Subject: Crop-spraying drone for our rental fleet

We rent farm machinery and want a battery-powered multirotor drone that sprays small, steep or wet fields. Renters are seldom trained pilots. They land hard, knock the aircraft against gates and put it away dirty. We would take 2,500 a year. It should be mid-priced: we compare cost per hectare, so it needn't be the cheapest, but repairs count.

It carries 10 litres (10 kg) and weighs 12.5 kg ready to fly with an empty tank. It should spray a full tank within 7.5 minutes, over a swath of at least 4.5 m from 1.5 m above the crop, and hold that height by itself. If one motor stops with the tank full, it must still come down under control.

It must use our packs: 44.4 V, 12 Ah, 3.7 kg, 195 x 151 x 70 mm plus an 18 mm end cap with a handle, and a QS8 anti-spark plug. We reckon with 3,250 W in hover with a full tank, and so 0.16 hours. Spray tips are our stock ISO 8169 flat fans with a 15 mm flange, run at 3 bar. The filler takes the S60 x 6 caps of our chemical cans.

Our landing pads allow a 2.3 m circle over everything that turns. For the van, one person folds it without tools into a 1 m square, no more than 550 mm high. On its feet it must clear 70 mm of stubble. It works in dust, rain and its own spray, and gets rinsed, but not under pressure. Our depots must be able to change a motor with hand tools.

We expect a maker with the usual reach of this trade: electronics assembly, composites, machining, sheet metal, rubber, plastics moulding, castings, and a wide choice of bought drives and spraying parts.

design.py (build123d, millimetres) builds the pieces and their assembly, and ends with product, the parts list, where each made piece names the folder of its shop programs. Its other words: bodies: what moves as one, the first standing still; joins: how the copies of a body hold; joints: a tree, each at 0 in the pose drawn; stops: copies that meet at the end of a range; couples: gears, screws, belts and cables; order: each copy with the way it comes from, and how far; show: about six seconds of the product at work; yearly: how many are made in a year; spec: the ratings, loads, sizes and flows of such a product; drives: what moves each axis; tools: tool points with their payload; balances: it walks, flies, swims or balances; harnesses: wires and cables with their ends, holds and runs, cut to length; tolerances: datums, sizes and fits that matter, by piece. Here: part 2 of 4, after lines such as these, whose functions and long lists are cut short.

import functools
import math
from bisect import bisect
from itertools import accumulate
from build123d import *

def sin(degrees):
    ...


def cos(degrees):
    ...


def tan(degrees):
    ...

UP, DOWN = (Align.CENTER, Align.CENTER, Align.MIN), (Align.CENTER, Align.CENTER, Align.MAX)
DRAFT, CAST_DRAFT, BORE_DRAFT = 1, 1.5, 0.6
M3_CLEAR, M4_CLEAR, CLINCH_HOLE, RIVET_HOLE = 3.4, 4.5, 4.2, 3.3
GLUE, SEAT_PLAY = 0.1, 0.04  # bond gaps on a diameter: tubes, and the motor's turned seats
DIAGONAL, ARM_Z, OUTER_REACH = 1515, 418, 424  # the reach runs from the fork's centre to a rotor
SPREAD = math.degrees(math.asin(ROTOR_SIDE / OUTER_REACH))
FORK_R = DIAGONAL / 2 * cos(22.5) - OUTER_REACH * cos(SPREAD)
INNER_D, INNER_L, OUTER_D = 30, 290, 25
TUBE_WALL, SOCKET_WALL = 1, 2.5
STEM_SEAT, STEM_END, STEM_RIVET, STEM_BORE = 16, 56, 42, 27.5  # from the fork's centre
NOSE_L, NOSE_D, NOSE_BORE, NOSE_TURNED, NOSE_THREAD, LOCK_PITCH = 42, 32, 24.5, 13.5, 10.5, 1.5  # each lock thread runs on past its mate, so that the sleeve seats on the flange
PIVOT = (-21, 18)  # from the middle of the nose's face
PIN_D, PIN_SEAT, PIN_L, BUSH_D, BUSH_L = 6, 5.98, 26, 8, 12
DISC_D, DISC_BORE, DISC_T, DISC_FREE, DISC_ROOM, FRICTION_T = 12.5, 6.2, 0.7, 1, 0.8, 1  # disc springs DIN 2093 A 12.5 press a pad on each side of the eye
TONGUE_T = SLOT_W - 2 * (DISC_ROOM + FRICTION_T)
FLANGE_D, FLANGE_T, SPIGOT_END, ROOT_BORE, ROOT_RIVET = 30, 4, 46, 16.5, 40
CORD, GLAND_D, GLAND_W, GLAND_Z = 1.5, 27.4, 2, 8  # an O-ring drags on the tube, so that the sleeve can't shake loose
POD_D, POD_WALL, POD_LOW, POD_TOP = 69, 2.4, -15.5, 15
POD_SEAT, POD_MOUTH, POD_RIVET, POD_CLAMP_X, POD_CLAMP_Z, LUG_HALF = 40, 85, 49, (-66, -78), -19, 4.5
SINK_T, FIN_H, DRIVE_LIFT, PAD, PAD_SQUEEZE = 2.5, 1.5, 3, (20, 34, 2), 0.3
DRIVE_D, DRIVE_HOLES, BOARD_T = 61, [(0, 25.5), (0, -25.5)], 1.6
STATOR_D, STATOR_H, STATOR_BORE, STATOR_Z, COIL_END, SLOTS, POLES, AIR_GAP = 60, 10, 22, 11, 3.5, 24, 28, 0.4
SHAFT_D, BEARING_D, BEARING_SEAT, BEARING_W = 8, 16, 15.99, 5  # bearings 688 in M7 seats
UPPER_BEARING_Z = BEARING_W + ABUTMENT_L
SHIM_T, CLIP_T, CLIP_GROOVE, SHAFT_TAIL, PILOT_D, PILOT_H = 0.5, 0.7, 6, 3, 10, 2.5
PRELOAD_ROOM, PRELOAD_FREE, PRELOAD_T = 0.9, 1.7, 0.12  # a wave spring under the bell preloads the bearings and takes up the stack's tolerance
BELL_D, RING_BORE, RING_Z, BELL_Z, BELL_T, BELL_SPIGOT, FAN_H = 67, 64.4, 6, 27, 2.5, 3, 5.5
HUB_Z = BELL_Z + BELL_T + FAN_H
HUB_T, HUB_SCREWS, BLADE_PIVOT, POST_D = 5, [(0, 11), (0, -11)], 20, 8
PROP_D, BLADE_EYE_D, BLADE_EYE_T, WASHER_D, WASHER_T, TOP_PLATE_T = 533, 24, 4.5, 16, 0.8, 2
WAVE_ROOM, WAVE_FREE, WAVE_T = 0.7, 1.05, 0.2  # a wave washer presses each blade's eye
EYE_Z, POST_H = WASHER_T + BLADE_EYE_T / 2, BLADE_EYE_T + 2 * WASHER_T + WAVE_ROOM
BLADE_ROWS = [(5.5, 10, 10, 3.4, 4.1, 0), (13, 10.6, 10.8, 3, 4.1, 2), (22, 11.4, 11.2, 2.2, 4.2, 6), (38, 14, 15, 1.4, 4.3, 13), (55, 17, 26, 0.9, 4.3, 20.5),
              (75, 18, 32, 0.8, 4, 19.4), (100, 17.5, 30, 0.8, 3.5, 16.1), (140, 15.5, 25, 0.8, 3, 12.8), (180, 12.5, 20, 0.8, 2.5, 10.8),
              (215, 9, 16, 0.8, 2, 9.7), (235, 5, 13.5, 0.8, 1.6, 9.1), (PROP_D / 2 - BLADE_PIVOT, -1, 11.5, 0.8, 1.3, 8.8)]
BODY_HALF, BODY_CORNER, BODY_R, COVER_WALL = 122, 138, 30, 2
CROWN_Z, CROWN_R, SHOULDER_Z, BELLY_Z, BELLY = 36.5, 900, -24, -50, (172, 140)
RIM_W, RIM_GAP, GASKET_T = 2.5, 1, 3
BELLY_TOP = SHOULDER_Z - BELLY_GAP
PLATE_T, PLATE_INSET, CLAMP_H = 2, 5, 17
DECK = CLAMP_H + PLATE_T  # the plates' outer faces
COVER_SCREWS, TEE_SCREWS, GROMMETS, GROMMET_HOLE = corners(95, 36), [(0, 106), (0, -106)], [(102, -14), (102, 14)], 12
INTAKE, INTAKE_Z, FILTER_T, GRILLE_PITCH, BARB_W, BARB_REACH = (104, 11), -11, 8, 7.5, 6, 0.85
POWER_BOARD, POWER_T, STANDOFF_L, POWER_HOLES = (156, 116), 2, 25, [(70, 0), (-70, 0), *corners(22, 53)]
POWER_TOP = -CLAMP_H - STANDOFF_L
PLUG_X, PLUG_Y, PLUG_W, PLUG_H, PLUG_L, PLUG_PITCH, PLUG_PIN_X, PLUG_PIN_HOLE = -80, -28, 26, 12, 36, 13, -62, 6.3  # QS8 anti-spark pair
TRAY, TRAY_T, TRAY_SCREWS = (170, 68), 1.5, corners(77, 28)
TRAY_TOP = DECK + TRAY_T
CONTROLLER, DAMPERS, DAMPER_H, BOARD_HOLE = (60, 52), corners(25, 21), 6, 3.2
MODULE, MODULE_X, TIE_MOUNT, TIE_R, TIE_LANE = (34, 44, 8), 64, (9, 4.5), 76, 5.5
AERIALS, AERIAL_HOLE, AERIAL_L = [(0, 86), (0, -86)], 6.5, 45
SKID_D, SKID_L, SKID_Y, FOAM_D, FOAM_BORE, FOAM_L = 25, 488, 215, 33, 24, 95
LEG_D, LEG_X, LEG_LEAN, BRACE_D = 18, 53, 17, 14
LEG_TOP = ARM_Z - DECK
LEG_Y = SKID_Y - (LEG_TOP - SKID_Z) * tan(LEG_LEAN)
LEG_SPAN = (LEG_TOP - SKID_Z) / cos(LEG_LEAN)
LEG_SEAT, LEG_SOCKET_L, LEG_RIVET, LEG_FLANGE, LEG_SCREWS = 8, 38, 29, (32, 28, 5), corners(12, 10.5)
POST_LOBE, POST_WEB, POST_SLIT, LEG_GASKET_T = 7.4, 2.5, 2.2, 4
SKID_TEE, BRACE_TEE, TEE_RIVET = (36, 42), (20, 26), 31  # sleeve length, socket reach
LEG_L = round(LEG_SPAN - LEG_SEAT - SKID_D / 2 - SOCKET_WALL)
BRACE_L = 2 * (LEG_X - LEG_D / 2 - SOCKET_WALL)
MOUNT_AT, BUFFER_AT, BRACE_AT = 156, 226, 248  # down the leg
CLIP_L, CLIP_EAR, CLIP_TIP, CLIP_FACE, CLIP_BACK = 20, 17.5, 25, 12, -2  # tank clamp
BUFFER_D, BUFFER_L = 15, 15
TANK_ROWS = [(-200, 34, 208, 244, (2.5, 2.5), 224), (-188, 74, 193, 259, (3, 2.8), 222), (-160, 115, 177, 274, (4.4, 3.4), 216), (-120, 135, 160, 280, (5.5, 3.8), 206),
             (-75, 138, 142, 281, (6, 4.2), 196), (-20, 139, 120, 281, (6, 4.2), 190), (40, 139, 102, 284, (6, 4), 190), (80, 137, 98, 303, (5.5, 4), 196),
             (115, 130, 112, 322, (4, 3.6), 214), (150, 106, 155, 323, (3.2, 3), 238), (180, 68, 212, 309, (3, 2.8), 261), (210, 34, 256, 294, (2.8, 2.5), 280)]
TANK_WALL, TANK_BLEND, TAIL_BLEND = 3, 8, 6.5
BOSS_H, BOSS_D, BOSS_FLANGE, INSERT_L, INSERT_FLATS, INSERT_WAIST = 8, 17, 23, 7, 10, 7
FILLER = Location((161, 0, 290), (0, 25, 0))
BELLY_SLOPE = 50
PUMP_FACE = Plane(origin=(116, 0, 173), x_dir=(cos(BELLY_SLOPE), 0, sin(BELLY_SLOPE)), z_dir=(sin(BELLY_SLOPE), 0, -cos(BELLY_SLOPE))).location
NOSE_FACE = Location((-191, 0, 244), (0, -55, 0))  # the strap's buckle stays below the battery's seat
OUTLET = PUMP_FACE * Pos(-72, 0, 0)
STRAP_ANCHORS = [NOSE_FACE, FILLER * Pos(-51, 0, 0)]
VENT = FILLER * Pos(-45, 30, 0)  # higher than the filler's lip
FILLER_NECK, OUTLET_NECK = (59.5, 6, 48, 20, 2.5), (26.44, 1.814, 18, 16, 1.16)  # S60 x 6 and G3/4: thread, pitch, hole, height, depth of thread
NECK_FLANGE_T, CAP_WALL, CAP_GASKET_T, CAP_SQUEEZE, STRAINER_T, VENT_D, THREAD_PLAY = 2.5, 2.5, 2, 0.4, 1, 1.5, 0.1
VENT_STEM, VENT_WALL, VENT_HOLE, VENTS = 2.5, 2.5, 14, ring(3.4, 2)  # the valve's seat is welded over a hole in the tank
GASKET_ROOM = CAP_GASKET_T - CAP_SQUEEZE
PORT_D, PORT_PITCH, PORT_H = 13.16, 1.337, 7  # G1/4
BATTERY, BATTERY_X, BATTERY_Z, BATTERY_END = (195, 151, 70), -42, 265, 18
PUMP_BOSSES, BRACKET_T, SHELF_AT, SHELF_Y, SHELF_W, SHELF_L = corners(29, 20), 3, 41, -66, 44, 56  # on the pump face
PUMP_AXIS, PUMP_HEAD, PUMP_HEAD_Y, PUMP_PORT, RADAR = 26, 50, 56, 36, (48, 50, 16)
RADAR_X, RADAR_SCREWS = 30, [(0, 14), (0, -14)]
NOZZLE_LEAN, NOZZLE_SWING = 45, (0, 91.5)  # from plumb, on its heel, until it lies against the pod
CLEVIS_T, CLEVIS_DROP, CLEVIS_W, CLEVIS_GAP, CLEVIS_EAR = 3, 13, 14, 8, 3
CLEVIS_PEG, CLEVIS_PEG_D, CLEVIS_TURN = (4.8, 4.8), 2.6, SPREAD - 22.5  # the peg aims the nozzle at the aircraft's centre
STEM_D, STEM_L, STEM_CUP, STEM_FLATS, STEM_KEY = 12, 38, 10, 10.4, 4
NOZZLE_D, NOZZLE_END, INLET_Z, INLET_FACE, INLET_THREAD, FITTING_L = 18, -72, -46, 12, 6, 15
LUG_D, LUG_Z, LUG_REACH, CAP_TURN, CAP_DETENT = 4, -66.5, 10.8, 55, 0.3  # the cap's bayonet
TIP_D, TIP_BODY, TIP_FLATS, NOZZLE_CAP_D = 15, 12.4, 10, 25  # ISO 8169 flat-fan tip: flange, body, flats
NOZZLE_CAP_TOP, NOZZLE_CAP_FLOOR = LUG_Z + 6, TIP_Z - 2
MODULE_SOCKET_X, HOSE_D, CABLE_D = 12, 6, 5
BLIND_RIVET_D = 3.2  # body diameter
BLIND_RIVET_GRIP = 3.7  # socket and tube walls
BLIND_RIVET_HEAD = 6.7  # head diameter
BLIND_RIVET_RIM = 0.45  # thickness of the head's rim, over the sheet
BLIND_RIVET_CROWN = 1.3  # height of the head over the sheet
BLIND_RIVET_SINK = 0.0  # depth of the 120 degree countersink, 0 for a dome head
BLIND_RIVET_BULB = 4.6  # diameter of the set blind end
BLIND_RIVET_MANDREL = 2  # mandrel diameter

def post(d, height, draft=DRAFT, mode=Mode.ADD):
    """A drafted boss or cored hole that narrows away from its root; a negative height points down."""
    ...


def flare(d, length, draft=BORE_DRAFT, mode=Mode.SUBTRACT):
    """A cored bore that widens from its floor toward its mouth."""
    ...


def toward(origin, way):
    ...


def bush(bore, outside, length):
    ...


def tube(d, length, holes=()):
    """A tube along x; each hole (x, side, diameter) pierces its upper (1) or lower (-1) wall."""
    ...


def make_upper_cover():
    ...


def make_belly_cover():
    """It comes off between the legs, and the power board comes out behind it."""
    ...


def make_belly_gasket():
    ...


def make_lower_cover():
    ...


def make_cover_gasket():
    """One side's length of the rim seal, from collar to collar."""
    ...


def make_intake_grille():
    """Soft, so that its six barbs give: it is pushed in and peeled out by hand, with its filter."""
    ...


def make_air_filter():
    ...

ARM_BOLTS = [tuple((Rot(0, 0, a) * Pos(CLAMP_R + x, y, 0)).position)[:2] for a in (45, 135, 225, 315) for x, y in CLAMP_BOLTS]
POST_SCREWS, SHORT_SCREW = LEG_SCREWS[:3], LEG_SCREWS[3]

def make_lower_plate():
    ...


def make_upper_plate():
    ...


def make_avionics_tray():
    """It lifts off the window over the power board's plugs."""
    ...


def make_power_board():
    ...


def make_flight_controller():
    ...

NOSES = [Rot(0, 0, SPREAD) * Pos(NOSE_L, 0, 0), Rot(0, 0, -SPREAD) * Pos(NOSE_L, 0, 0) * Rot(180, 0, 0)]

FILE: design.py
def make_hub_plate():
    with BuildPart() as plate:
        with BuildSketch():
            SlotCenterToCenter(2 * BLADE_PIVOT, WASHER_D - 1)
            with GridLocations(2 * BLADE_PIVOT, 0, 2, 1):
                Circle(M4_CLEAR / 2, mode=Mode.SUBTRACT)
        extrude(amount=TOP_PLATE_T)
    return plate.part


@functools.cache
def make_blade_ccw():
    with BuildPart() as blade:
        for x, ahead, behind, edge, thick, pitch in BLADE_ROWS:
            def spot(share, lift):
                y = ahead - share * (ahead + behind)
                return y, y * tan(pitch) - thick / 2 + lift
            with BuildSketch(Plane.YZ.offset(x)):
                with BuildLine():
                    Spline(*[spot(share, edge + full * (thick - edge)) for share, full in ((0, 0), (0.1, 0.62), (0.33, 1), (0.66, 0.7), (1, 0))])
                    Polyline(spot(1, edge), spot(1, 0), spot(0, 0), spot(0, edge))
                make_face()
        loft()
        for height in (BLADE_EYE_T / 2, -BLADE_EYE_T / 2):
            post(BLADE_EYE_D, height, 2)
        Hole(POST_D / 2 + 0.1)
    return blade.part


def make_blade_cw():
    with BuildPart() as blade:
        add(make_blade_ccw())
        mirror(about=Plane.XZ, mode=Mode.REPLACE)
    return blade.part


# ---------------------------------------------------------------- landing gear

LEG_HOLES = [(at - LEG_SEAT, 1, RIVET_HOLE) for at in (LEG_RIVET, BRACE_AT, LEG_SPAN - TEE_RIVET, MOUNT_AT, BUFFER_AT)]
SKID_HOLES = [(SKID_L / 2 + x, 1, RIVET_HOLE) for x in (-LEG_X, LEG_X)]
SOCKET_FACE = Plane.XY.rotated((-LEG_LEAN, 0, 0))  # the lower plate, seen from a leg


def make_leg():
    return tube(LEG_D, LEG_L, LEG_HOLES)


def make_skid():
    return tube(SKID_D, SKID_L, SKID_HOLES)


def make_brace():
    return tube(BRACE_D, BRACE_L)


def make_skid_sleeve():
    return bush(FOAM_BORE, FOAM_D, FOAM_L)


def leg_socket_casting():
    with BuildPart() as socket:
        with BuildSketch(Plane.XY.offset(6)):
            RectangleRounded(*LEG_FLANGE[:2], 4)
        extrude(amount=-20, taper=CAST_DRAFT)
        split(bisect_by=SOCKET_FACE.offset(-LEG_FLANGE[2]), keep=Keep.TOP)
        with Locations((0, 0, 6)):
            post(LEG_D + 2 * SOCKET_WALL + 2 * (LEG_RIVET + 6 - 3.5) * tan(DRAFT), -LEG_SOCKET_L - 6)
        split(bisect_by=SOCKET_FACE, keep=Keep.BOTTOM)
        with Locations(toward((0, 0, 6), (0, 0, -1))):
            flare(LEG_D - 2.6, LEG_SOCKET_L + 6, CAST_DRAFT)
    return socket.part


def make_leg_socket():
    seat = (LEG_D + GLUE) / 2
    with BuildPart() as socket:
        add(leg_socket_casting())
        with BuildSketch(Plane.XZ):
            Polygon((0, -LEG_SOCKET_L), (seat + 0.4, -LEG_SOCKET_L), (seat, 0.4 - LEG_SOCKET_L), (seat, -LEG_SEAT), (0, -LEG_SEAT), align=None)
        revolve(axis=Axis.Z, mode=Mode.SUBTRACT)
        with BuildSketch(SOCKET_FACE):
            with Locations(*LEG_SCREWS):
                Circle(1.5)
        extrude(amount=-LEG_FLANGE[2], mode=Mode.SUBTRACT)
        with Locations(toward((0, 0, -LEG_RIVET), (0, 1, 0))):
            Cylinder(RIVET_HOLE / 2, LEG_D, align=UP, mode=Mode.SUBTRACT)
    return socket.part


def leg_post_profile():
    with BuildSketch() as profile:
        for start, end in zip(POST_SCREWS, POST_SCREWS[1:]):
            SlotCenterPoint((Vector(start) + Vector(end)) / 2, end, POST_WEB)
        with Locations(*[Pos(x, y) * Rot(0, 0, turn) for (x, y), turn in zip(POST_SCREWS, (0, 135, 270))]):
            Circle(POST_LOBE / 2)
            Circle(M3_CLEAR / 2, mode=Mode.SUBTRACT)
            Rectangle(POST_LOBE, POST_SLIT, align=(Align.MIN, Align.CENTER), mode=Mode.SUBTRACT)  # open screw channels
    return profile.sketch


def make_leg_post():
    """An angle between the plates, which hands a leg's moment to both as shear."""
    with BuildPart() as angle:
        extrude(leg_post_profile(), amount=CLAMP_H, both=True)
    return angle.part


def tee_cores(run, branch, length, reach):
    """The three bores of a tee: both halves of the sleeve along x, and the socket along y."""
    cores = []
    for way in (1, -1):
        with BuildPart() as core:
            with Locations(toward((0, 0, 0), (way, 0, 0))):
                flare(run + GLUE, length / 2, mode=Mode.ADD)
        cores.append(core.part)
    with BuildPart() as core:
        with Locations(toward((0, run / 2 + SOCKET_WALL, 0), (0, 1, 0))):
            flare(branch + GLUE, reach - run / 2 - SOCKET_WALL, mode=Mode.ADD)
            post(branch - 3, -run / 2)
    return [*cores, core.part]


def tee_moulding(run, branch, length, reach):
    with BuildPart() as tee:
        Cylinder(run / 2 + SOCKET_WALL, length, rotation=(0, 90, 0))
        with BuildSketch(Plane.XZ):
            Circle(branch / 2 + SOCKET_WALL)
        extrude(amount=-reach)
        for core in tee_cores(run, branch, length, reach):
            add(core, mode=Mode.SUBTRACT)
    return tee.part


def make_skid_tee():
    with BuildPart() as tee:
        add(tee_moulding(SKID_D, LEG_D, *SKID_TEE))
        with Locations((0, 0, SKID_D), (0, TEE_RIVET, SKID_D)):
            Hole(RIVET_HOLE / 2, SKID_D)
    return tee.part


def make_brace_tee():
    with BuildPart() as tee:
        add(tee_moulding(LEG_D, BRACE_D, *BRACE_TEE))
        Hole(RIVET_HOLE / 2)  # through both walls, so that it fits front and rear
    return tee.part


def tank_clamp_profile():
    with BuildSketch() as profile:
        Circle(CLIP_FACE - 0.5)
        with Locations((0, CLIP_BACK)):
            Rectangle(CLIP_TIP, CLIP_FACE - CLIP_BACK, align=Align.MIN)
        Circle(LEG_D / 2, mode=Mode.SUBTRACT)
        with Locations((0, CLIP_BACK + 5.5)):
            Rectangle(2 * CLIP_EAR, 3.5, align=Align.MIN, mode=Mode.SUBTRACT)
    return profile.sketch


def make_tank_clamp():
    with BuildPart() as clamp:
        extrude(tank_clamp_profile(), amount=CLIP_L / 2, both=True)
        with Locations((CLIP_EAR, 0, 0)):
            Cylinder(M4_CLEAR / 2, 3 * CLIP_FACE, rotation=(90, 0, 0), mode=Mode.SUBTRACT)
        with Locations(toward((0, 0, 0), (0, -1, 0))):
            Cylinder(RIVET_HOLE / 2, CLIP_FACE, align=UP, mode=Mode.SUBTRACT)  # a rivet sets its height and angle on the leg
    return clamp.part


# ---------------------------------------------------------------- tank

def tank_section(x, half, low, high, above, below, mid):
    """Two superelliptic arcs that meet, with draft, on the widest line."""
    edges = []
    for rise, power in ((high - mid, above), (low - mid, below)):
        lean = tan(CAST_DRAFT) * abs(rise)
        turns = [k * math.pi / 400 for k in range(401)]
        lifts = [math.sin(t) ** (2 / power) if 0 < k < 400 else 0 for k, t in enumerate(turns)]
        fine = [Vector(x, (half - lean * lift) * math.copysign(abs(math.cos(t)) ** (2 / power), math.cos(t)), mid + rise * lift) for t, lift in zip(turns, lifts)]
        run = [0, *accumulate((b - a).length for a, b in zip(fine, fine[1:]))]
        spots = [(bisect(run, s := run[-1] * k / 12) - 1, s) for k in range(1, 12)]
        points = [fine[0], *(fine[i] + (fine[i + 1] - fine[i]) * ((s - run[i]) / (run[i + 1] - run[i])) for i, s in spots), fine[-1]]
        ways = [Vector(0, -lean, way * rise).normalized() * (run[-1] / 12) for way in (1, -1)]
        edges.append(Edge.make_spline(points, ways, parameters=list(range(13)), scale=False))
    return Wire(edges)


def tank_rows(wall=0, count=28):
    """The rows at even steps, on curves that never overshoot them, and moved in by the wall."""
    rows = [(x, half, low, high, *full, mid) for x, half, low, high, full, mid in TANK_ROWS]
    steps = [math.hypot(b[0] - a[0], max(abs(v - u) for u, v in zip(a[1:4], b[1:4]))) for a, b in zip(rows, rows[1:])]
    rates = [[(v - u) / h for u, v in zip(a, b)] for a, b, h in zip(rows, rows[1:], steps)]
    slopes = [rates[0], *([2 * p * q / (p + q) if p * q > 0 else 0 for p, q in zip(a, b)] for a, b in zip(rates, rates[1:])), rates[-1]]
    first, last = wall / rates[0][0], sum(steps) - wall / rates[-1][0]
    out = []
    for i in range(count):
        s, k = first + i * (last - first) / (count - 1), 0
        while k < len(steps) - 1 and s > steps[k]:
            s, k = s - steps[k], k + 1
        t, h, ends = s / steps[k], steps[k], list(zip(rows[k], rows[k + 1], slopes[k], slopes[k + 1]))
        row = [(1 + 2 * t) * (1 - t) ** 2 * a + t * (1 - t) ** 2 * h * p + t * t * (3 - 2 * t) * b + t * t * (t - 1) * h * q for a, b, p, q in ends]
        rate = [6 * t * (1 - t) * (b - a) / h + (1 - t) * (1 - 3 * t) * p + t * (3 * t - 2) * q for a, b, p, q in ends]
        for column, way in ((1, -1), (2, 1), (3, -1)):
            row[column] += way * wall * math.hypot(1, rate[column] / rate[0])
        out.append(row)
    return out


def leg_frame(x, side, down=0):
    """On a leg's axis, so far down it: z up the leg, y outward."""
    return Pos(x, side * LEG_Y, LEG_TOP) * Rot(0, 0, 90 - 90 * side) * Rot(LEG_LEAN, 0, 0) * Pos(0, 0, -down)


@functools.cache
def tank_skin(inset=0):
    """The lofted body, with flats for the legs, the strap, the pump and the filler, and the battery's seat."""
    flanks = [leg_frame(0, side) * Pos(0, -CLIP_FACE - BOSS_H, 0) * Rot(-90, 0, 0) for side in (1, -1)]
    front = toward((TANK_ROWS[0][0] + 1, 0, 0), (-1, 0, 0))
    with BuildPart() as seat:  # open toward the nose, where the battery slides in
        with BuildSketch(Plane.XY.offset(BATTERY_Z - inset)):
            with Locations((BATTERY_X - BATTERY[0] / 2, 0)):
                RectangleRounded(2 * BATTERY[0] + 2 + 1.6 * inset, BATTERY[1] + 2 + 1.6 * inset, 8 + 0.8 * inset)
        extrude(amount=BATTERY[2], taper=-12)
        fillet(seat.edges().group_by(Axis.Z)[0], 3 + inset)
    with BuildPart() as tail:
        Box(SKID_L, 2 * SKID_Y, ARM_Z, align=UP)
        for flat in (PUMP_FACE, FILLER):
            split(bisect_by=Plane(flat).offset(-inset), keep=Keep.BOTTOM)
        fillet(tail.edges().sort_by(Axis.X)[-1], TAIL_BLEND - inset)
    with BuildPart() as skin:
        add(Solid.make_loft([tank_section(*row) for row in tank_rows(inset)]))
        add(tail.part, mode=Mode.INTERSECT)
        flats = [Plane(flat).offset(-inset) for flat in (NOSE_FACE, front, *flanks)]
        for flat in flats:
            split(bisect_by=flat, keep=Keep.BOTTOM)
        nose = skin.faces().filter_by(GeomType.PLANE).filter_by(lambda face: any(flat.contains(face.center(), 0.01) for flat in flats[:2]))
        fillet(list(dict.fromkeys(nose.edges())), TANK_BLEND - inset)
        add(seat.part, mode=Mode.SUBTRACT)
        fillet(skin.edges(Select.NEW), TANK_BLEND - inset)
    return skin.part


def make_tank():
    with BuildPart() as tank:
        add(tank_skin())
        add(tank_skin(TANK_WALL), mode=Mode.SUBTRACT)
        for place, hole in ((FILLER, FILLER_NECK[2]), (OUTLET, OUTLET_NECK[2]), (VENT, VENT_HOLE)):
            with Locations(place):
                Cylinder(hole / 2, 4 * TANK_WALL, mode=Mode.SUBTRACT)
    return tank.part


def tank_boss_body():
    with BuildPart() as boss:
        post(BOSS_FLANGE, 2, 5)
        post(BOSS_D, BOSS_H)
        Hole(2)
    return boss.part


def make_tank_boss():
    # Spin-welded on, as the tank's two-part mould takes no inserts in its flanks
    with BuildPart() as boss:
        add(tank_boss_body())
        with Locations((0, 0, BOSS_H)):
            add(make_boss_insert(), mode=Mode.SUBTRACT)  # the insert is moulded in
    return boss.part


def thread_turns(thread, pitch, hole, height, depth, ridge=False):
    """Single turns of a neck's groove, from its mouth down; with ridge, of the room that its thread needs in a cap."""
    root, flank, play = thread / 2 - depth, 0.45 * depth, THREAD_PLAY if ridge else 0
    narrow, wide = pitch / 4 - flank / 2 + play / 2, pitch / 4 + flank / 2 + play / 2
    floor, mouth = (thread / 2 + play, root) if ridge else (root, thread / 2 + 0.05)
    with BuildPart() as turn:
        with BuildSketch(Plane.XZ):
            Polygon((floor, -narrow), (mouth, -wide), (mouth, wide), (floor, narrow), align=None)
        sweep(path=Edge.make_helix(pitch, pitch, root), is_frenet=True)
    return [Pos(0, 0, height - (k + 0.1 + ridge / 2) * pitch) * turn.part for k in range(math.ceil(height / pitch) + 1)]


def neck(thread, pitch, hole, height, depth):
    """Its thread is moulded in a split cavity."""
    with BuildPart() as part:
        with Locations((0, 0, NECK_FLANGE_T + 2)):
            Cylinder(thread / 2, height - NECK_FLANGE_T - 3, align=UP)
        for turn in thread_turns(thread, pitch, hole, height, depth):
            add(turn, mode=Mode.SUBTRACT)
        Cylinder(thread / 2 - depth + 0.05, height, align=UP)
        post(thread + 6, NECK_FLANGE_T, 4)
        post(hole + 1, height, mode=Mode.SUBTRACT)
    return part.part


def make_filler_neck():
    return neck(*FILLER_NECK)


def make_outlet_neck():
    return neck(*OUTLET_NECK)


def make_vent_seat():
    """A hexagon, by which it is spun for welding; the valve seals on its smooth underside, as the tank's inner face is too uneven."""
    with BuildPart() as seat:
        with BuildSketch():
            RegularPolygon(BOSS_FLANGE / 2, 6, major_radius=False)
        extrude(amount=VENT_WALL, taper=DRAFT)
        post(VENT_STEM + 0.1, VENT_WALL, mode=Mode.SUBTRACT)
        with Locations(*VENTS):
            post(VENT_D, VENT_WALL, mode=Mode.SUBTRACT)
    return seat.part


def make_filler_gasket():
    return bush(FILLER_NECK[2], FILLER_NECK[0] - 2 * FILLER_NECK[4] + 0.8, CAP_GASKET_T)


def make_outlet_gasket():
    return bush(OUTLET_NECK[2], OUTLET_NECK[0] - 2 * OUTLET_NECK[4], CAP_GASKET_T)


# The radar's shelf, seen from the pump bracket: z = 0 is its upper face, and z points down
SHELF = Pos(SHELF_AT, SHELF_Y, 2 * BRACKET_T) * Rot(0, -BELLY_SLOPE, 0) * Pos(0, 0, -2 * BRACKET_T)


def bracket_foot():
    with BuildSketch() as foot:
        RectangleRounded(2 * PUMP_BOSSES[0][0] + 16, 2 * PUMP_BOSSES[0][1] + 20, 6)
        with Locations((SHELF_AT - 4, SHELF_Y - SHELF_W / 2)):
            Rectangle(32, SHELF_W / 2 - SHELF_Y, align=(Align.MAX, Align.MIN))
            Rectangle(4, SHELF_W, align=Align.MIN)
        with Locations(*PUMP_BOSSES):
            Circle(M4_CLEAR / 2 + 0.25, mode=Mode.SUBTRACT)
    return foot.sketch


def bracket_shelf():
    with BuildSketch() as shelf:
        Rectangle(SHELF_L, SHELF_W, align=(Align.MIN, Align.CENTER))
        fillet(shelf.vertices().group_by(Axis.X)[-1], 6)
        with Locations(*[(RADAR_X + x, y) for x, y in RADAR_SCREWS]):
            Circle(M3_CLEAR / 2, mode=Mode.SUBTRACT)
    return shelf.sketch


def make_pump_bracket():
    with BuildPart() as bracket:
        extrude(bracket_foot(), amount=BRACKET_T)
        revolve(bracket.faces().sort_by(Axis.X)[-1], Axis((SHELF_AT, 0, 2 * BRACKET_T), (0, -1, 0)), BELLY_SLOPE)
        extrude(SHELF * bracket_shelf(), amount=BRACKET_T)
    return bracket.part


# ---------------------------------------------------------------- nozzles

def clevis_moulding():
    with BuildPart() as clevis:
        with BuildSketch(Plane.XZ) as side:
            Polygon((-CLEVIS_W / 2 + 0.5, -6.5), (CLEVIS_W / 2 - 0.5, -6.5), (CLEVIS_W / 2, CLEVIS_DROP), (-CLEVIS_W / 2, CLEVIS_DROP), align=None)
            fillet(side.vertices().group_by(Axis.Y)[0], 6)
        extrude(amount=CLEVIS_W, both=True)
        with BuildSketch(Plane.YZ):
            inner, outer, lean, root = CLEVIS_GAP / 2 + 0.07, CLEVIS_GAP / 2 + CLEVIS_EAR - 0.03, tan(BORE_DRAFT), CLEVIS_DROP - CLEVIS_T
            Polygon((0, CLEVIS_DROP), (0, root), (inner - root * lean, root), (inner + 7 * lean, -7), (outer - 7 * lean, -7), (outer + CLEVIS_DROP * lean, CLEVIS_DROP), align=None)
            mirror(about=Plane.YZ)
        extrude(amount=CLEVIS_W, both=True, mode=Mode.INTERSECT)
        Hole(M4_CLEAR / 2)
        with Locations((*CLEVIS_PEG, CLEVIS_DROP)):
            post(CLEVIS_PEG_D, 1.6, 4)
    return clevis.part


def make_nozzle_clevis():
    with BuildPart() as clevis:
        add(clevis_moulding())
        Cylinder(2.1, 2 * CLEVIS_W, rotation=(90, 0, 0), mode=Mode.SUBTRACT)
    return clevis.part


def stem_core():
    with BuildPart() as core:
        with Locations(toward((0, -10, 0), (0, -1, 0))):
            flare(STEM_D - 5, STEM_L - 10, mode=Mode.ADD)
            post(3.4, -5.5)
    return core.part


def stem_flats(play, turn=0):
    """Two flats on the stem's end clock the nozzle body."""
    with BuildPart() as flats:
        with Locations(*[Rot(0, turn, 0) * Pos(0, -STEM_L, side * (STEM_FLATS + play + 2) / 2) for side in (1, -1)]):
            Box(STEM_D, 2 * (STEM_KEY - play), 2)
    return flats.part


def make_nozzle_stem():
    """It hangs along -y from its pivot."""
    with BuildPart() as stem:
        with BuildSketch():
            Polygon((0, -STEM_L), (STEM_D / 2, -STEM_L), (STEM_D / 2, -9), (CLEVIS_GAP / 2 - 0.2, -7), (CLEVIS_GAP / 2 - 0.2, -3), (0, -3), align=None)
        revolve(axis=Axis.Y)
        with BuildSketch():
            Polygon((2, 4), (5.5, 0), (6.8, CLEVIS_DROP - CLEVIS_T), (4.4, CLEVIS_DROP - CLEVIS_T), align=None)  # heel
        extrude(amount=3.4, both=True, taper=DRAFT)
        with BuildSketch():
            Rectangle(STEM_D - 0.6, 9.5, align=(Align.CENTER, Align.MAX))  # web from the eye to the stem
        extrude(amount=1.8, both=True, taper=DRAFT)
        for height in (CLEVIS_GAP / 2, -CLEVIS_GAP / 2):
            post(STEM_D, height)
            post(4.2, height, -DRAFT, Mode.SUBTRACT)
        add(stem_core(), mode=Mode.SUBTRACT)
        add(stem_flats(0, 90), mode=Mode.SUBTRACT)
    return stem.part


def nozzle_cores():
    """The cup for the stem, the strainer's chamber and the inlet."""
    with BuildPart() as cup:
        with Locations(toward((0, -STEM_L, 0), (0, 1, 0))):
            flare(STEM_D + GLUE, STEM_CUP, mode=Mode.ADD)
        add(stem_flats(GLUE), mode=Mode.SUBTRACT)
    with BuildPart() as chamber:
        with Locations(toward((0, -STEM_L - 2.5, 0), (0, -1, 0))):
            flare(10.6, -NOZZLE_END - STEM_L - 2.5, mode=Mode.ADD)
        chamfer(chamber.edges().sort_by(Axis.Y)[-1], 2)
    with BuildPart() as inlet:
        with Locations(toward((-4, INLET_Z, 0), (-1, 0, 0))):
            flare(INLET_THREAD - 1.4, INLET_FACE - 4, mode=Mode.ADD)
    return cup.part, chamber.part, inlet.part


def nozzle_body_moulding():
    """It hangs along -y, on the stem."""
    with BuildPart() as body:
        with BuildSketch():
            Polygon((0, NOZZLE_END), (NOZZLE_D / 2 - 0.5, NOZZLE_END), (NOZZLE_D / 2, NOZZLE_END + 0.5), (NOZZLE_D / 2, -STEM_L - 1), (STEM_D / 2 + 1.6, STEM_CUP - STEM_L), (0, STEM_CUP - STEM_L), align=None)
        revolve(axis=Axis.Y)
        with Locations(toward((0, INLET_Z, 0), (-1, 0, 0))):
            Cylinder(INLET_THREAD / 2 + 2.5, INLET_FACE, align=UP)
        for reach in (LUG_REACH, -LUG_REACH):
            with Locations((0, LUG_Z)):
                post(LUG_D + NOZZLE_D * tan(DRAFT), reach)
        for core in nozzle_cores():
            add(core, mode=Mode.SUBTRACT)
    return body.part


def make_nozzle_body():
    with BuildPart() as body:
        add(nozzle_body_moulding())
        with Locations(toward((0, INLET_Z, 0), (-1, 0, 0))):
            Cylinder(INLET_THREAD / 2, INLET_FACE, align=UP, mode=Mode.SUBTRACT)
    return body.part


def bayonet_window():
    """On the +x side of the cap: a ramp that squeezes the gaskets, a crest, and the lug's seat behind it."""
    seat, far = LUG_D / 2 + 0.05, LUG_REACH * sin(CAP_TURN)
    with BuildPart() as window:
        with BuildSketch(Plane.YZ.shift_origin((0, 0, LUG_Z - 0.05))):
            Circle(seat)
            Polygon((0, -seat - CAP_DETENT), (far, -seat - CAP_DETENT), (far, seat + 3 * CAP_SQUEEZE), (seat, seat - CAP_DETENT), (0, seat - CAP_DETENT), align=None)
            with Locations((0, -CAP_DETENT)):
                Circle(seat)
        extrude(amount=NOZZLE_CAP_D)
    return window.part


def lug_ways():
    with BuildPart() as ways:
        with BuildSketch(Plane.XY.offset(NOZZLE_CAP_TOP)):
            Rectangle(2 * LUG_REACH + 0.5, LUG_D + 0.6, rotation=CAP_TURN)
        extrude(amount=LUG_Z - LUG_D / 2 - CAP_DETENT - 0.1 - NOZZLE_CAP_TOP, taper=BORE_DRAFT)
    return ways.part


def tip_outline(play=0):
    with BuildSketch() as outline:
        Circle((TIP_BODY + play) / 2)
        Rectangle(TIP_D, TIP_FLATS + play, mode=Mode.INTERSECT)
    return outline.sketch


def make_nozzle_cap():
    """A bayonet cap whose flats set the tip's fan across the line of flight."""
    depth, low = NOZZLE_CAP_TOP - NOZZLE_CAP_FLOOR, NOZZLE_CAP_FLOOR - 3
    with BuildPart() as cap:
        with Locations((0, 0, NOZZLE_CAP_TOP)):
            post(NOZZLE_CAP_D, -depth - 3, 3)
        with BuildSketch(Plane.XY.offset(NOZZLE_CAP_TOP)):
            SlotOverall(NOZZLE_CAP_D + 7, 3, rotation=90)  # wings
        extrude(amount=-depth - 3, taper=DRAFT)
        with Locations((0, 0, NOZZLE_CAP_FLOOR)):
            flare(NOZZLE_D + 0.1, depth)
        extrude(Pos(0, 0, low) * tip_outline(0.2), amount=3, mode=Mode.SUBTRACT)
        add(lug_ways(), mode=Mode.SUBTRACT)
        with PolarLocations(0, 2):
            add(bayonet_window(), mode=Mode.SUBTRACT)
    return cap.part


def make_tip_gasket():
    return bush(9.6, NOZZLE_D - 1, CAP_GASKET_T)


# ---------------------------------------------------------------- bought units

def make_stator():
    with BuildPart() as stator:
        with BuildSketch():
            Circle(STATOR_D / 2)
            Circle(STATOR_BORE / 2, mode=Mode.SUBTRACT)
            with PolarLocations(STATOR_D / 2 - 5, SLOTS, 180 / SLOTS):
                Rectangle(12, 1.4, mode=Mode.SUBTRACT)
        extrude(amount=STATOR_H)
        with BuildSketch(Plane.XY.offset(-COIL_END)):
            with PolarLocations(STATOR_D / 2 - 7, SLOTS):
                Rectangle(11, 4.2)  # a coil on each tooth
        extrude(amount=STATOR_H + 2 * COIL_END)
    return stator.part


def make_magnet_ring():
    with BuildPart() as rotor:
        add(bush(RING_BORE, BELL_D, BELL_Z - RING_Z))
        with BuildSketch(Plane.XY.offset(STATOR_Z - RING_Z - 0.5)):
            Circle(RING_BORE / 2)
            Circle(STATOR_D / 2 + AIR_GAP, mode=Mode.SUBTRACT)
            with PolarLocations(RING_BORE / 2, POLES):
                Rectangle(6, 1.4, mode=Mode.SUBTRACT)
        extrude(amount=STATOR_H + 1)
    return rotor.part


def make_wave_washer():
    """At its free height, about its middle plane."""
    rise = (WAVE_FREE - WAVE_T) / 2
    rims = [Edge.make_spline([Vector(d / 2 * cos(a), d / 2 * sin(a), rise * cos(3 * a) - WAVE_T / 2) for a in range(0, 360, 20)], periodic=True, parameters=list(range(19)))
            for d in (POST_D + 0.3, WASHER_D - 1)]
    with BuildPart() as washer:
        add(Solid.extrude(Face.make_surface_from_curves(*rims), (0, 0, WAVE_T)))
    return washer.part


def make_preload_spring():
    """Two turns of waved strip, crest to crest, at its free height about its middle plane."""
    pitch = (PRELOAD_FREE - PRELOAD_T) / 2.7
    rise = (pitch - PRELOAD_T - 0.02) / 2
    rims = [Edge.make_spline([Vector(d / 2 * cos(a), d / 2 * sin(a), pitch * a / 360 + rise * sin(3.5 * a) - PRELOAD_T / 2) for a in range(-360, 361, 12)], parameters=list(range(61)))
            for d in (SHAFT_D + 0.2, 10.6)]
    with BuildPart() as spring:
        add(Solid.extrude(Face.make_surface_from_curves(*rims), (0, 0, PRELOAD_T)))
    return spring.part


def make_disc_spring():
    """At its free height, about its middle plane; its cone leads it into the fork's slot."""
    low, high = -DISC_FREE / 2, DISC_FREE / 2
    with BuildPart() as disc:
        with BuildSketch(Plane.XZ):
            Polygon((DISC_D / 2, low), (DISC_D / 2, low + DISC_T), (DISC_BORE / 2, high), (DISC_BORE / 2, high - DISC_T), align=None)
        revolve(axis=Axis.Z)
    return disc.part


def screw_cap(neck_sizes, room):
    """z = 0 is the face that presses the gasket, so far above the neck's mouth."""
    thread, _, _, height, depth = neck_sizes
    skirt = height + room - NECK_FLANGE_T - 3
    with BuildPart() as cap:
        with Locations((0, 0, -skirt)):
            add(bush(thread - 2 * depth + 4 * THREAD_PLAY, thread + 2, skirt))
        for turn in thread_turns(*neck_sizes, ridge=True):
            add(Pos(0, 0, -height - room) * turn, mode=Mode.SUBTRACT)
        with BuildPart() as shell:
            with Locations((0, 0, -skirt)):
                post(thread + 2 * CAP_WALL + 1, skirt + CAP_WALL, 1.5)
                fillet(shell.edges().group_by(Axis.Z)[-1], 1.5)
                with PolarLocations(thread / 2 + CAP_WALL + 0.6, 4 * round(thread / 12)):
                    post(4, skirt, 2)  # finger ribs
            Cylinder(thread / 2 + 3 * THREAD_PLAY, skirt, align=DOWN, mode=Mode.SUBTRACT)
    return cap.part


def make_filler_cap():
    return screw_cap(FILLER_NECK, GASKET_ROOM)


def make_outlet_cap():
    with BuildPart() as cap:
        add(screw_cap(OUTLET_NECK, STRAINER_T + 2 * GASKET_ROOM))
        post(PORT_D + 7, PORT_H)
        Hole(PORT_D / 2)
    return cap.part


def make_sleeve_ring():
    with BuildPart() as seal:
        Torus((OUTER_D + CORD) / 2, CORD / 2)
    return seal.part


def make_vent_valve():
    """Its skirt lies under the seat's vents: air comes in, and liquid stays."""
    stem = VENT_STEM / 2
    with BuildPart() as valve:
        with BuildSketch(Plane.XZ):
            Polygon((0, -1.4), (2, -1.3), (5.5, -0.4), (5.5, 0), (stem, 0), (stem, VENT_WALL), (stem + 0.45, VENT_WALL), (0.8, VENT_WALL + 1.5), (0, VENT_WALL + 1.5), align=None)
        revolve(axis=Axis.Z)
    return valve.part


def make_e_clip():
    with BuildPart() as clip:
        add(bush(CLIP_GROOVE, 12, CLIP_T))
        with Locations((0, 0, 0)):
            Box(12, 5.3, 4 * CLIP_T, align=(Align.MIN, Align.CENTER, Align.CENTER), mode=Mode.SUBTRACT)
    return clip.part


def block(length, width, height, radius):
    with BuildPart() as case:
        Box(length, width, height, align=UP)
        fillet(case.edges(), radius)
    return case.part


def make_battery():
    return block(*BATTERY, 6)


def make_battery_end():
    """The pack's end cap, with its carrying handle."""
    with BuildPart() as end:
        with BuildSketch(Plane.YZ.offset(-BATTERY[0] / 2)):
            with Locations((0, BATTERY[2] / 2)):
                RectangleRounded(BATTERY[1] - 12, BATTERY[2] - 12, 6)
        extrude(amount=-BATTERY_END)
        fillet(end.edges().group_by(Axis.X)[0], 4)
        with BuildSketch(Plane.XY.offset(BATTERY[2] - 24)):
            with Locations((-BATTERY[0] / 2 - BATTERY_END, 0)):
                RectangleRounded(34, 110, 8)
                RectangleRounded(26, 98, 4, mode=Mode.SUBTRACT)
        extrude(amount=5)
    return end.part


def make_battery_strap():
    """From the nose through the handle and over the pack to the tank's hump, with a cam buckle at the front."""
    front, rear = [place * Pos(0, 0, BOSS_H) for place in STRAP_ANCHORS]
    nose, tail, top = BATTERY_X - BATTERY[0] / 2, BATTERY_X + BATTERY[0] / 2, BATTERY_Z + BATTERY[2]
    flat = [(p.X, p.Z) for p in ((place * Pos(x, 0, 0)).position for place in (front, rear) for x in (-11, 11))]
    with BuildPart() as strap:
        with BuildSketch(Plane.XZ):
            with BuildLine():
                Polyline(*flat[:2], (nose - BATTERY_END - 9, top - 30), (nose - BATTERY_END - 1, top - 5), (nose + 2, top), (tail - 2, top), (flat[2][0] - 10, flat[2][1] + 1), *flat[2:])
                offset(amount=1.5, side=Side.LEFT, kind=Kind.INTERSECTION)
            make_face()
        extrude(amount=12.5, both=True)
        with Locations(front):
            Box(24, 30, 9, align=UP)
        with Locations(rear):
            Box(22, 30, 3, align=UP)
        with Locations(front * Pos(0, 0, 3), rear * Pos(0, 0, 3)):
            Cylinder(M4_CLEAR / 2, 8, mode=Mode.SUBTRACT)
            Cylinder(4.5, 8, align=UP, mode=Mode.SUBTRACT)
    return strap.part


def plug_nose():
    with BuildSketch() as nose:
        RectangleRounded(PLUG_W - 2, PLUG_H - 2, 2)
        with GridLocations(PLUG_PITCH, 0, 2, 1):
            Circle(4, mode=Mode.SUBTRACT)
    return nose.sketch


def make_battery_socket():
    """The aircraft's half, dead when unplugged: two pins in a shroud."""
    with BuildPart() as socket:
        with BuildSketch(Plane.YZ):
            RectangleRounded(PLUG_W, PLUG_H, 3)
        extrude(amount=24)
        with BuildSketch(Plane.YZ):
            add(plug_nose())
        extrude(amount=14, mode=Mode.SUBTRACT)
    return socket.part


def make_battery_plug():
    """The pack's half, always live: its contacts lie deep in an insulating nose."""
    with BuildPart() as plug:
        with BuildSketch(Plane.YZ):
            RectangleRounded(PLUG_W, PLUG_H, 3)
        extrude(amount=-PLUG_L)
        with BuildSketch(Plane.YZ):
            add(plug_nose())
        extrude(amount=13)
        chamfer(plug.edges().group_by(Axis.X)[-1], 0.3)
    return plug.part


def make_pump():
    """Foot on z = 0; motor and head lie along y, and the ports along x."""
    axis = Plane.XZ.shift_origin((0, 0, PUMP_AXIS))
    with BuildPart() as pump:
        with BuildSketch():
            RectangleRounded(2 * PUMP_BOSSES[0][0] + 12, 2 * PUMP_BOSSES[0][1] + 12, 5)
            with Locations(*PUMP_BOSSES):
                Circle(M4_CLEAR / 2 + 0.25, mode=Mode.SUBTRACT)
        extrude(amount=3)
        Box(26, 44, 12, align=UP)
        with BuildSketch(axis):
            Circle(22)
        extrude(amount=36, both=True)
        with BuildSketch(axis.offset(-PUMP_HEAD_Y)):
            RectangleRounded(PUMP_HEAD, PUMP_HEAD, 11)
        extrude(amount=20, both=True)
        fillet(pump.edges().group_by(Axis.Y)[-1], 3)
        with BuildSketch(axis.offset(-PUMP_HEAD_Y - 20)):
            Circle(11)
            with GridLocations(32, 32, 2, 2):
                Circle(3)
        extrude(amount=-3)
        with BuildSketch(axis.offset(-PUMP_HEAD_Y - 20)):
            RegularPolygon(7, 6)
        extrude(amount=-9)  # the bypass valve's spring cap
        with Locations((0, PUMP_HEAD_Y, PUMP_AXIS)):
            Cylinder(7, 2 * PUMP_PORT, rotation=(0, 90, 0))
            Cylinder(4, 2 * PUMP_PORT, rotation=(0, 90, 0), mode=Mode.SUBTRACT)
        with Locations((0, 0, PUMP_AXIS)):
            Cylinder(14.5, 52, rotation=(90, 0, 0), mode=Mode.SUBTRACT)
            Cylinder(2.53, 74, rotation=(90, 0, 0), mode=Mode.SUBTRACT)
        with Locations((0, 42, PUMP_AXIS)):
            Cylinder(9, 10, rotation=(90, 0, 0), mode=Mode.SUBTRACT)
    return pump.part


def make_pump_rotor():
    with BuildPart() as rotor:
        Cylinder(14, 51.8)
        with Locations((0, 0, 2)):
            Cylinder(2.5, 74)
        with Locations((1, 0, 42)):
            Cylinder(6.5, 6)  # the eccentric's bearing
    return rotor.part


def make_radar():
    with BuildPart() as radar:
        add(block(*RADAR, 3))
        with Locations(*RADAR_SCREWS):
            Cylinder(1.5, 6, align=UP, mode=Mode.SUBTRACT)
    return radar.part


def make_outlet_elbow():
    with BuildPart() as elbow:
        Cylinder(PORT_D / 2, 6, align=DOWN)
        with BuildSketch():
            RegularPolygon(8.5, 6, major_radius=False)
        extrude(amount=5)
        Cylinder(5.5, 15, align=UP)
        with BuildSketch(Plane.XZ.offset(7.5).shift_origin((0, -7.5, 15))):
            Circle(7.5)
        extrude(amount=-31)
        with Locations((0, 0, 15)):
            Cylinder(2.8, 21, align=DOWN, mode=Mode.SUBTRACT)
        with Locations(toward((0, -4, 15), (0, 1, 0))):
            Cylinder(4, 28, align=UP, mode=Mode.SUBTRACT)
    return elbow.part

def make_nozzle_fitting():
    with BuildPart() as fitting:
        Cylinder(INLET_THREAD / 2, 5, align=DOWN)
        with BuildSketch():
            RegularPolygon(6, 6, major_radius=False)
        extrude(amount=6)
        Cylinder(5.5, FITTING_L - 2, align=UP)
        Cylinder(4.5, FITTING_L, align=UP)  # release collar
        with Locations((0, 0, FITTING_L)):
            Hole(HOSE_D / 2, FITTING_L - 2)
        Hole(1.5)
    return fitting.part


def make_hose_splitter():
    """Its stem plugs into the pump's outlet; two hoses leave along z."""
    with BuildPart() as splitter:
        with BuildSketch():
            SlotCenterToCenter(12, 12)
        extrude(amount=20)
        Cylinder(4, 12, align=DOWN)
        with BuildSketch(Plane.XY.offset(2)):
            SlotCenterToCenter(12, 5.4)
        extrude(amount=4, mode=Mode.SUBTRACT)
        with Locations((0, 0, 3)):
            Cylinder(2.5, 15, align=DOWN, mode=Mode.SUBTRACT)
            with GridLocations(12, 0, 2, 1):
                Cylinder(3, 17, align=UP, mode=Mode.SUBTRACT)
    return splitter.part


def make_hose_tee():
    """Its ear is screwed up against z = 0; the run lies along x and the branch points down."""
    with BuildPart() as tee:
        with BuildSketch():
            with Locations((0, 4)):
                SlotOverall(16, 9, rotation=90)
            Circle(M3_CLEAR / 2, mode=Mode.SUBTRACT)
        extrude(amount=-3)
        for radius, mode in ((6, Mode.ADD), (3, Mode.SUBTRACT)):
            with Locations((0, 13, -6.5)):
                Cylinder(radius, 38, rotation=(0, 90, 0), mode=mode)
                Cylinder(radius - 0.1, 19, align=DOWN, mode=mode)
    return tee.part


def strainer(d, length, flange, flange_t):
    """A mesh thimble that stands on its flange."""
    with BuildPart() as mesh:
        Cylinder(flange / 2, flange_t, align=UP)
        Cylinder(d / 2, length, align=UP)
        Cylinder(d / 2 - 1, length - 1, align=UP, mode=Mode.SUBTRACT)
        with Locations((0, 0, (length + flange_t) / 2)), PolarLocations(d / 2, 4):
            Box(4, d / 3, length - flange_t - 5, mode=Mode.SUBTRACT)
    return mesh.part


def make_spray_tip():
    """Its fan spreads along x, as its flats do."""
    with BuildPart() as tip:
        Cylinder(TIP_D / 2, 2, align=DOWN)
        extrude(tip_outline(), amount=-11)
        chamfer(tip.edges().group_by(Axis.Z)[0], 1)
        Cylinder(2.5, 8, align=DOWN, mode=Mode.SUBTRACT)
        Hole(0.5)
        with BuildSketch(Plane.YZ):
            Polygon((0, -9), (-1.2, -11), (1.2, -11), align=None)
        extrude(amount=TIP_D / 2, both=True, mode=Mode.SUBTRACT)
    return tip.part


def make_skid_plug():
    with BuildPart() as plug:
        Cylinder(SKID_D / 2 + 1, 3, align=UP)
        fillet(plug.edges().group_by(Axis.Z)[-1], 2)
        Cylinder(SKID_D / 2 - TUBE_WALL + 0.25, 12, align=DOWN)  # squeezed in the tube
        chamfer(plug.edges().group_by(Axis.Z)[0], 1)
        Cylinder(SKID_D / 2 - 3, 12, align=DOWN, mode=Mode.SUBTRACT)
    return plug.part


def make_grommet():
    neck, lip, top = GROMMET_HOLE / 2, GROMMET_HOLE / 2 + 1.5, COVER_WALL + 1.2
    with BuildPart() as grommet:
        with BuildSketch(Plane.XZ):
            Polygon((2.5, -1.2), (lip, -1.2), (lip, 0), (neck, 0), (neck, COVER_WALL), (lip, COVER_WALL), (lip, top), (2.5, top), align=None)
        revolve(axis=Axis.Z)
    return grommet.part


def make_tie_mount():
    with BuildPart() as mount:
        Box(TIE_MOUNT[0], *TIE_MOUNT, align=UP)
        fillet(mount.edges().filter_by(Axis.Z), 1)
        with Locations((0, 0, TIE_MOUNT[1] - 2.2)):
            Box(4.5, TIE_MOUNT[0], 2, mode=Mode.SUBTRACT)
    return mount.part


def make_tank_buffer():
    with BuildPart() as buffer:
        Cylinder(BUFFER_D / 2, BUFFER_L, align=UP)
        fillet(buffer.edges().group_by(Axis.Z)[-1], 4)
        Cylinder(2, 7, align=UP, mode=Mode.SUBTRACT)
    return buffer.part


def make_damper():
    """A hollow ball whose two heads are pulled through tray and board."""
    neck, head, top = BOARD_HOLE / 2, BOARD_HOLE / 2 + 0.8, DAMPER_H + BOARD_T
    with BuildPart() as damper:
        with BuildSketch(Plane.XZ):
            with BuildLine():
                Polyline((1, 1), (1, -TRAY_T - 1.2), (neck, -TRAY_T - 1.2), (head, -TRAY_T), (neck, -TRAY_T), (neck, 0), (head, 0))
                ThreePointArc((head, 0), (4, DAMPER_H / 2), (head, DAMPER_H))
                Polyline((head, DAMPER_H), (neck, DAMPER_H), (neck, top), (head, top), (neck, top + 1.2), (1, top + 1.2), (1, DAMPER_H - 1))
                ThreePointArc((1, DAMPER_H - 1), (3.4, DAMPER_H / 2), (1, 1))
            make_face()
        revolve(axis=Axis.Z)
    return damper.part


def make_aerial():
    """Its rubber foot snaps into the cover, and it hangs along -z."""
    neck = AERIAL_HOLE / 2
    with BuildPart() as aerial:
        with BuildSketch(Plane.XZ) as outline:
            Polygon((0, -AERIAL_L), (3, -AERIAL_L), (4.5, 0), (neck, 0), (neck, COVER_WALL), (neck + 0.7, COVER_WALL), (neck - 0.7, COVER_WALL + 3), (0, COVER_WALL + 3), align=None)
            fillet(outline.vertices().sort_by_distance((3, -AERIAL_L))[0], 2)
        revolve(axis=Axis.Z)
    return aerial.part


def screw(d, length, button=False):
    """ISO 4762, or ISO 7380 with a button head."""
    head, height, key = {(3, False): (5.5, 3, 2.5), (4, False): (7, 4, 3), (3, True): (5.7, 1.65, 2), (4, True): (7.6, 2.2, 2.5)}[d, button]
    with BuildPart() as part:
        with BuildSketch(Plane.XZ):
            crown = [(head / 2, 0.15 * height), (0.42 * head, 0.55 * height), (0.23 * head, height)] if button else [(head / 2, 0.9 * height), (0.45 * head, height)]
            Polygon((0, -length), (0.38 * d, -length), (d / 2, 0.12 * d - length), (d / 2, 0), (head / 2, 0), *crown, (0, height), align=None)
        revolve(axis=Axis.Z)
        with BuildSketch(Plane.XY.offset(height)):
            RegularPolygon(key / 2, 6, major_radius=False)
        extrude(amount=-0.55 * height, mode=Mode.SUBTRACT)
    return part.part


def lock_nut(d):
    flats, steel, height = {3: (5.5, 2.4, 4), 4: (7, 3.2, 5)}[d]
    with BuildPart() as nut:
        with BuildSketch():
            RegularPolygon(flats / 2, 6, major_radius=False)
        extrude(amount=steel)
        Cylinder(0.47 * flats, height, align=UP)
        chamfer(nut.edges().group_by(Axis.Z)[-1], 0.4)
        Hole(d / 2)
    return nut.part


def make_clinch_nut():
    with BuildPart() as nut:
        Cylinder(3.15, 1.5, align=UP)
        Cylinder(CLINCH_HOLE / 2, 0.9, align=DOWN)
        Hole(1.5)
    return nut.part


def make_boss_insert():
    """The hexagon takes the torque, the waist the pull, and the face the screw's preload."""
    with BuildPart() as insert:
        with BuildSketch(Plane.XY, Plane.XY.offset(2 - INSERT_L)):
            RegularPolygon(INSERT_FLATS / 2, 6, major_radius=False)
        extrude(amount=-2)
        Cylinder(INSERT_WAIST / 2, INSERT_L, align=DOWN)
        Hole(2)
    return insert.part


def make_blind_rivet_body():
    bore, back = BLIND_RIVET_MANDREL / 2, -BLIND_RIVET_GRIP
    with BuildPart() as body:
        with BuildSketch(Plane.XZ):
            with BuildLine():
                Polyline((BLIND_RIVET_HEAD / 2, BLIND_RIVET_RIM), (BLIND_RIVET_HEAD / 2, 0), (BLIND_RIVET_D / 2, -BLIND_RIVET_SINK), (BLIND_RIVET_D / 2, back))
                Spline((BLIND_RIVET_D / 2, back), (BLIND_RIVET_BULB / 2, back - 0.4 * BLIND_RIVET_D), (0.54 * BLIND_RIVET_D, back - BLIND_RIVET_D), tangents=((1, 0), (-0.2, -1)))  # swollen by the mandrel
                Polyline((0.54 * BLIND_RIVET_D, back - BLIND_RIVET_D), (bore, back - BLIND_RIVET_D), (bore, BLIND_RIVET_CROWN))
                ThreePointArc((bore, BLIND_RIVET_CROWN), (0.32 * BLIND_RIVET_HEAD, BLIND_RIVET_RIM + 0.72 * (BLIND_RIVET_CROWN - BLIND_RIVET_RIM)), (BLIND_RIVET_HEAD / 2, BLIND_RIVET_RIM))
            make_face()
        revolve(axis=Axis.Z)
    return body.part


def make_blind_rivet_mandrel():
    top, tail = 0.3 * BLIND_RIVET_CROWN, -BLIND_RIVET_GRIP - BLIND_RIVET_D
    with BuildPart() as mandrel:
        with Locations((0, 0, (top + tail) / 2)):
            Cylinder(BLIND_RIVET_MANDREL / 2, top - tail)  # broken off inside the head
        with Locations((0, 0, tail - 0.2 * BLIND_RIVET_D)):
            Cylinder(0.46 * BLIND_RIVET_D, 0.4 * BLIND_RIVET_D)
        fillet(mandrel.edges().group_by(Axis.Z)[0], 0.25 * BLIND_RIVET_D)
    return mandrel.part


def make_hinge_pin():
    with BuildPart() as pin:
        Cylinder(PIN_D / 2, PIN_L, align=UP)
        chamfer(pin.edges().filter_by(GeomType.CIRCLE), 0.5)
    return pin.part


def make_hinge_bush():
    with BuildPart() as part:
        Cylinder(BUSH_D / 2, BUSH_L, align=UP)
        chamfer(part.edges().filter_by(GeomType.CIRCLE), 0.3)
        Hole(PIN_D / 2 + 0.025)
    return part.part


# ---------------------------------------------------------------- where everything stands

FLIP = Rot(180, 0, 0)
BODY = Pos(0, 0, ARM_Z)
INNERS = [BODY * Rot(0, 0, 45 + 90 * k) for k in range(4)]
FORKS = [inner * Pos(FORK_R, 0, 0) for inner in INNERS]
ROOTS = [fork * nose for fork in FORKS for nose in NOSES[::-1]]  # arms 1 to 8 run anticlockwise from the tail
ARMS = [fork * Rot(0, 0, turn) * Pos(NOSE_L, 0, 0) for fork in FORKS for turn in (-SPREAD, SPREAD)]
PODS = [arm * Pos(OUTER_REACH - NOSE_L, 0, 0) for arm in ARMS]
MOTORS = [pod * Pos(0, 0, POD_TOP) for pod in PODS]
PROP_HEADINGS = (35, 150, 20, 5, 77, 10, 15, 55)
ROTORS = [Pos(motor.position) * Rot(0, 0, heading) for motor, heading in zip(MOTORS, PROP_HEADINGS)]
POSTS = [rotor * Rot(0, 0, turn) * Pos(BLADE_PIVOT, 0, HUB_Z + HUB_T) for rotor in ROTORS for turn in (0, 180)]
BLADES = [place * Pos(0, 0, EYE_Z) for place in POSTS]
FRONT, REAR, SPRAYING = (2, 3, 4, 5), (0, 1, 6, 7), (1, 2, 5, 6)
CLEVISES = [Pos(PODS[k].position) * Rot(0, 0, 22.5 + 45 * k) * Pos(0, 0, POD_LOW - FIN_H - CLEVIS_DROP) for k in SPRAYING]
LEANS = (0, 0, NOZZLE_LEAN, NOZZLE_LEAN)
NOZZLES = [clevis * Rot(0, lean, 0) for clevis, lean in zip(CLEVISES, LEANS)]
SPRAYS = [nozzle * Rot(0, 0, turn) for nozzle, turn in zip(NOZZLES, (90, -90, 90, -90))]  # the inlet lies along the pivot, so that the swing only twists the hose

LEG_PLACES = [(LEG_X, 1), (-LEG_X, 1), (-LEG_X, -1), (LEG_X, -1)]
LEGS = [leg_frame(x, side) for x, side in LEG_PLACES]
OUTWARD = Rot(-90, 0, 0)  # on a leg: z away from the tank
TURNED = [x * side < 0 for x, side in LEG_PLACES]  # the leg's own x points at its neighbour
LEG_POSTS = [BODY * Pos(x, side * LEG_Y) * Rot(90 - 90 * side, 180 * (x < 0), 0) for x, side in LEG_PLACES]
SKIDS = [leg_frame(0, side, LEG_SPAN) for side in (1, -1)]
SKID_ENDS = [skid * Rot(0, way, 0) * Pos(0, 0, SKID_L / 2) for skid in SKIDS for way in (90, -90)]
MOUNTS = [leg * Pos(0, 0, -MOUNT_AT) * (Rot(0, 0, 180) if turned else FLIP) for leg, turned in zip(LEGS, TURNED)]
STEADIES = [leg * Pos(0, 0, -BUFFER_AT) * (FLIP if turned else Rot(0, 0, 180)) for leg, turned in zip(LEGS, TURNED)]
BOSSES = [*(mount * Pos(CLIP_EAR, CLIP_FACE + BOSS_H, 0) * Rot(90, 0, 0) for mount in MOUNTS), *(PUMP_FACE * Pos(x, y) for x, y in PUMP_BOSSES), *STRAP_ANCHORS]
BRACKET = PUMP_FACE * Pos(0, 0, BOSS_H)
PUMP = BRACKET * Pos(0, 0, BRACKET_T)
RADAR_PLACE = BRACKET * SHELF * Pos(RADAR_X, 0, BRACKET_T)
SPLITTER = PUMP * Pos(PUMP_PORT, PUMP_HEAD_Y, PUMP_AXIS) * Rot(0, 90, 0) * Rot(0, 0, 90)
FILLER_CAP = FILLER * Pos(0, 0, FILLER_NECK[3] + GASKET_ROOM)
OUTLET_CAP = OUTLET * Pos(0, 0, OUTLET_NECK[3] + STRAINER_T + 2 * GASKET_ROOM)
ELBOW = OUTLET_CAP * Pos(0, 0, PORT_H)
PACK = Pos(BATTERY_X, 0, BATTERY_Z)
PLUG = BODY * Pos(PLUG_X, PLUG_Y, POWER_TOP + PLUG_H / 2)
GRILLE = BODY * Pos(-BODY_HALF, 0, -RIM_GAP) * Rot(0, -2 * DRAFT, 0) * Pos(0, 0, INTAKE_Z + RIM_GAP) * Rot(0, -90, 0) * Rot(0, 0, 90)
RECEIVER, RADIO = (BODY * Pos(x, 0, TRAY_TOP) for x in (MODULE_X, -MODULE_X))  # the compass lies at the tail, away from the battery's current
HOSE_TEES = [BODY * Rot(0, 0, turn) * Pos(*TEE_SCREWS[0], SHOULDER_Z) for turn in (0, 180)]
TIE_MOUNTS = [inner * Pos(TIE_R, side * TIE_LANE, -CLAMP_H) for inner in INNERS for side in (-1, 1)]
PADS = [Pos(*PIVOT, TONGUE_T / 2), Pos(*PIVOT, -TONGUE_T / 2) * FLIP]
RIVETS = [*(fork * Pos(-STEM_RIVET, 0, INNER_D / 2 + SOCKET_WALL) for fork in FORKS),
          *(arm * Pos(ROOT_RIVET, 0, OUTER_D / 2) for arm in ARMS),
          *(pod * Pos(-POD_RIVET, 0, OUTER_D / 2 + SOCKET_WALL) for pod in PODS),
          *(leg * Pos(0, LEG_D / 2 + SOCKET_WALL, -LEG_SEAT - hole[0]) * OUTWARD for hole in LEG_HOLES for leg in LEGS),
          *(leg * Pos(0, SKID_D / 2 + SOCKET_WALL, -LEG_SPAN) * OUTWARD for leg in LEGS)]

if __name__ == "__main__":
    def copies(piece, places, *offsets):
        return [place * offset * piece for place in places for offset in offsets or [Pos()]]

    def spots(points, z, turn=Pos()):
        return [Pos(x, y, z) * turn for x, y in points]

    gaskets = [Pos(0, 0, z - CAP_SQUEEZE / 2) for z in (0, GASKET_ROOM + STRAINER_T)]  # on both faces of a strainer's flange
    bearings = [Pos(), Pos(0, 0, UPPER_BEARING_Z)]
    assembly = Compound(children=[
        BODY * Pos(0, 0, -DECK) * make_lower_plate(),  # Lower plate-1
        BODY * Pos(0, 0, CLAMP_H) * make_upper_plate(),  # Upper plate-1
        BODY * make_lower_cover(),  # Lower cover-1
        BODY * make_upper_cover(),  # Upper cover-1
        BODY * make_belly_cover(),  # Belly cover-1
        BODY * Pos(0, 0, BELLY_TOP) * make_belly_gasket(),  # Belly gasket-1
        *copies(screw(3, 12, True), [BODY], *spots(COVER_SCREWS, BELLY_TOP - COVER_WALL, FLIP)),  # Belly screw, nylon patch
        BODY * Pos(0, 0, DECK) * make_avionics_tray(),  # Avionics tray-1
        *copies(screw(3, 6, True), [BODY], *spots(TRAY_SCREWS, TRAY_TOP)),  # Tray screw, thread lock
        *copies(make_cover_gasket(), INNERS, Rot(0, 0, 45) * Pos(0, 0, -RIM_GAP)),  # Cover gasket
        *copies(make_clinch_nut(), [BODY], *spots(ARM_BOLTS, -DECK, FLIP), *spots(COVER_SCREWS + TEE_SCREWS, -CLAMP_H), *spots(COVER_SCREWS + TRAY_SCREWS, CLAMP_H, FLIP)),  # Clinch nut
        *copies(screw(3, 6, True), [BODY], *spots(COVER_SCREWS, DECK + COVER_WALL)),  # Cover screw, nylon patch
        GRILLE * make_intake_grille(),  # Intake grille-1
        GRILLE * FLIP * make_air_filter(),  # Air filter-1
        *copies(make_tie_mount(), TIE_MOUNTS),  # Tie mount
        *copies(make_grommet(), [BODY], *spots(GROMMETS, SHOULDER_Z), *spots(GROMMETS, -DECK)),  # Grommet
        *copies(bush(3, CLINCH_HOLE, STANDOFF_L), [BODY], *spots(POWER_HOLES, -CLAMP_H, FLIP)),  # Standoff
        BODY * Pos(0, 0, POWER_TOP - POWER_T) * make_power_board(),  # Power board-1
        *copies(screw(3, 6, True), [BODY], *spots(POWER_HOLES, POWER_TOP - POWER_T, FLIP)),  # Board screw, thread lock
        PLUG * make_battery_socket(),  # Battery socket-1
        *copies(make_damper(), [BODY], *spots(DAMPERS, TRAY_TOP)),  # Controller damper
        BODY * Pos(0, 0, TRAY_TOP + DAMPER_H) * make_flight_controller(),  # Flight controller-1
        RECEIVER * block(*MODULE, 2),  # Satellite receiver-1
        RADIO * block(*MODULE, 1),  # Radio-1
        *copies(make_aerial(), [BODY], *spots(AERIALS, SHOULDER_Z)),  # Aerial
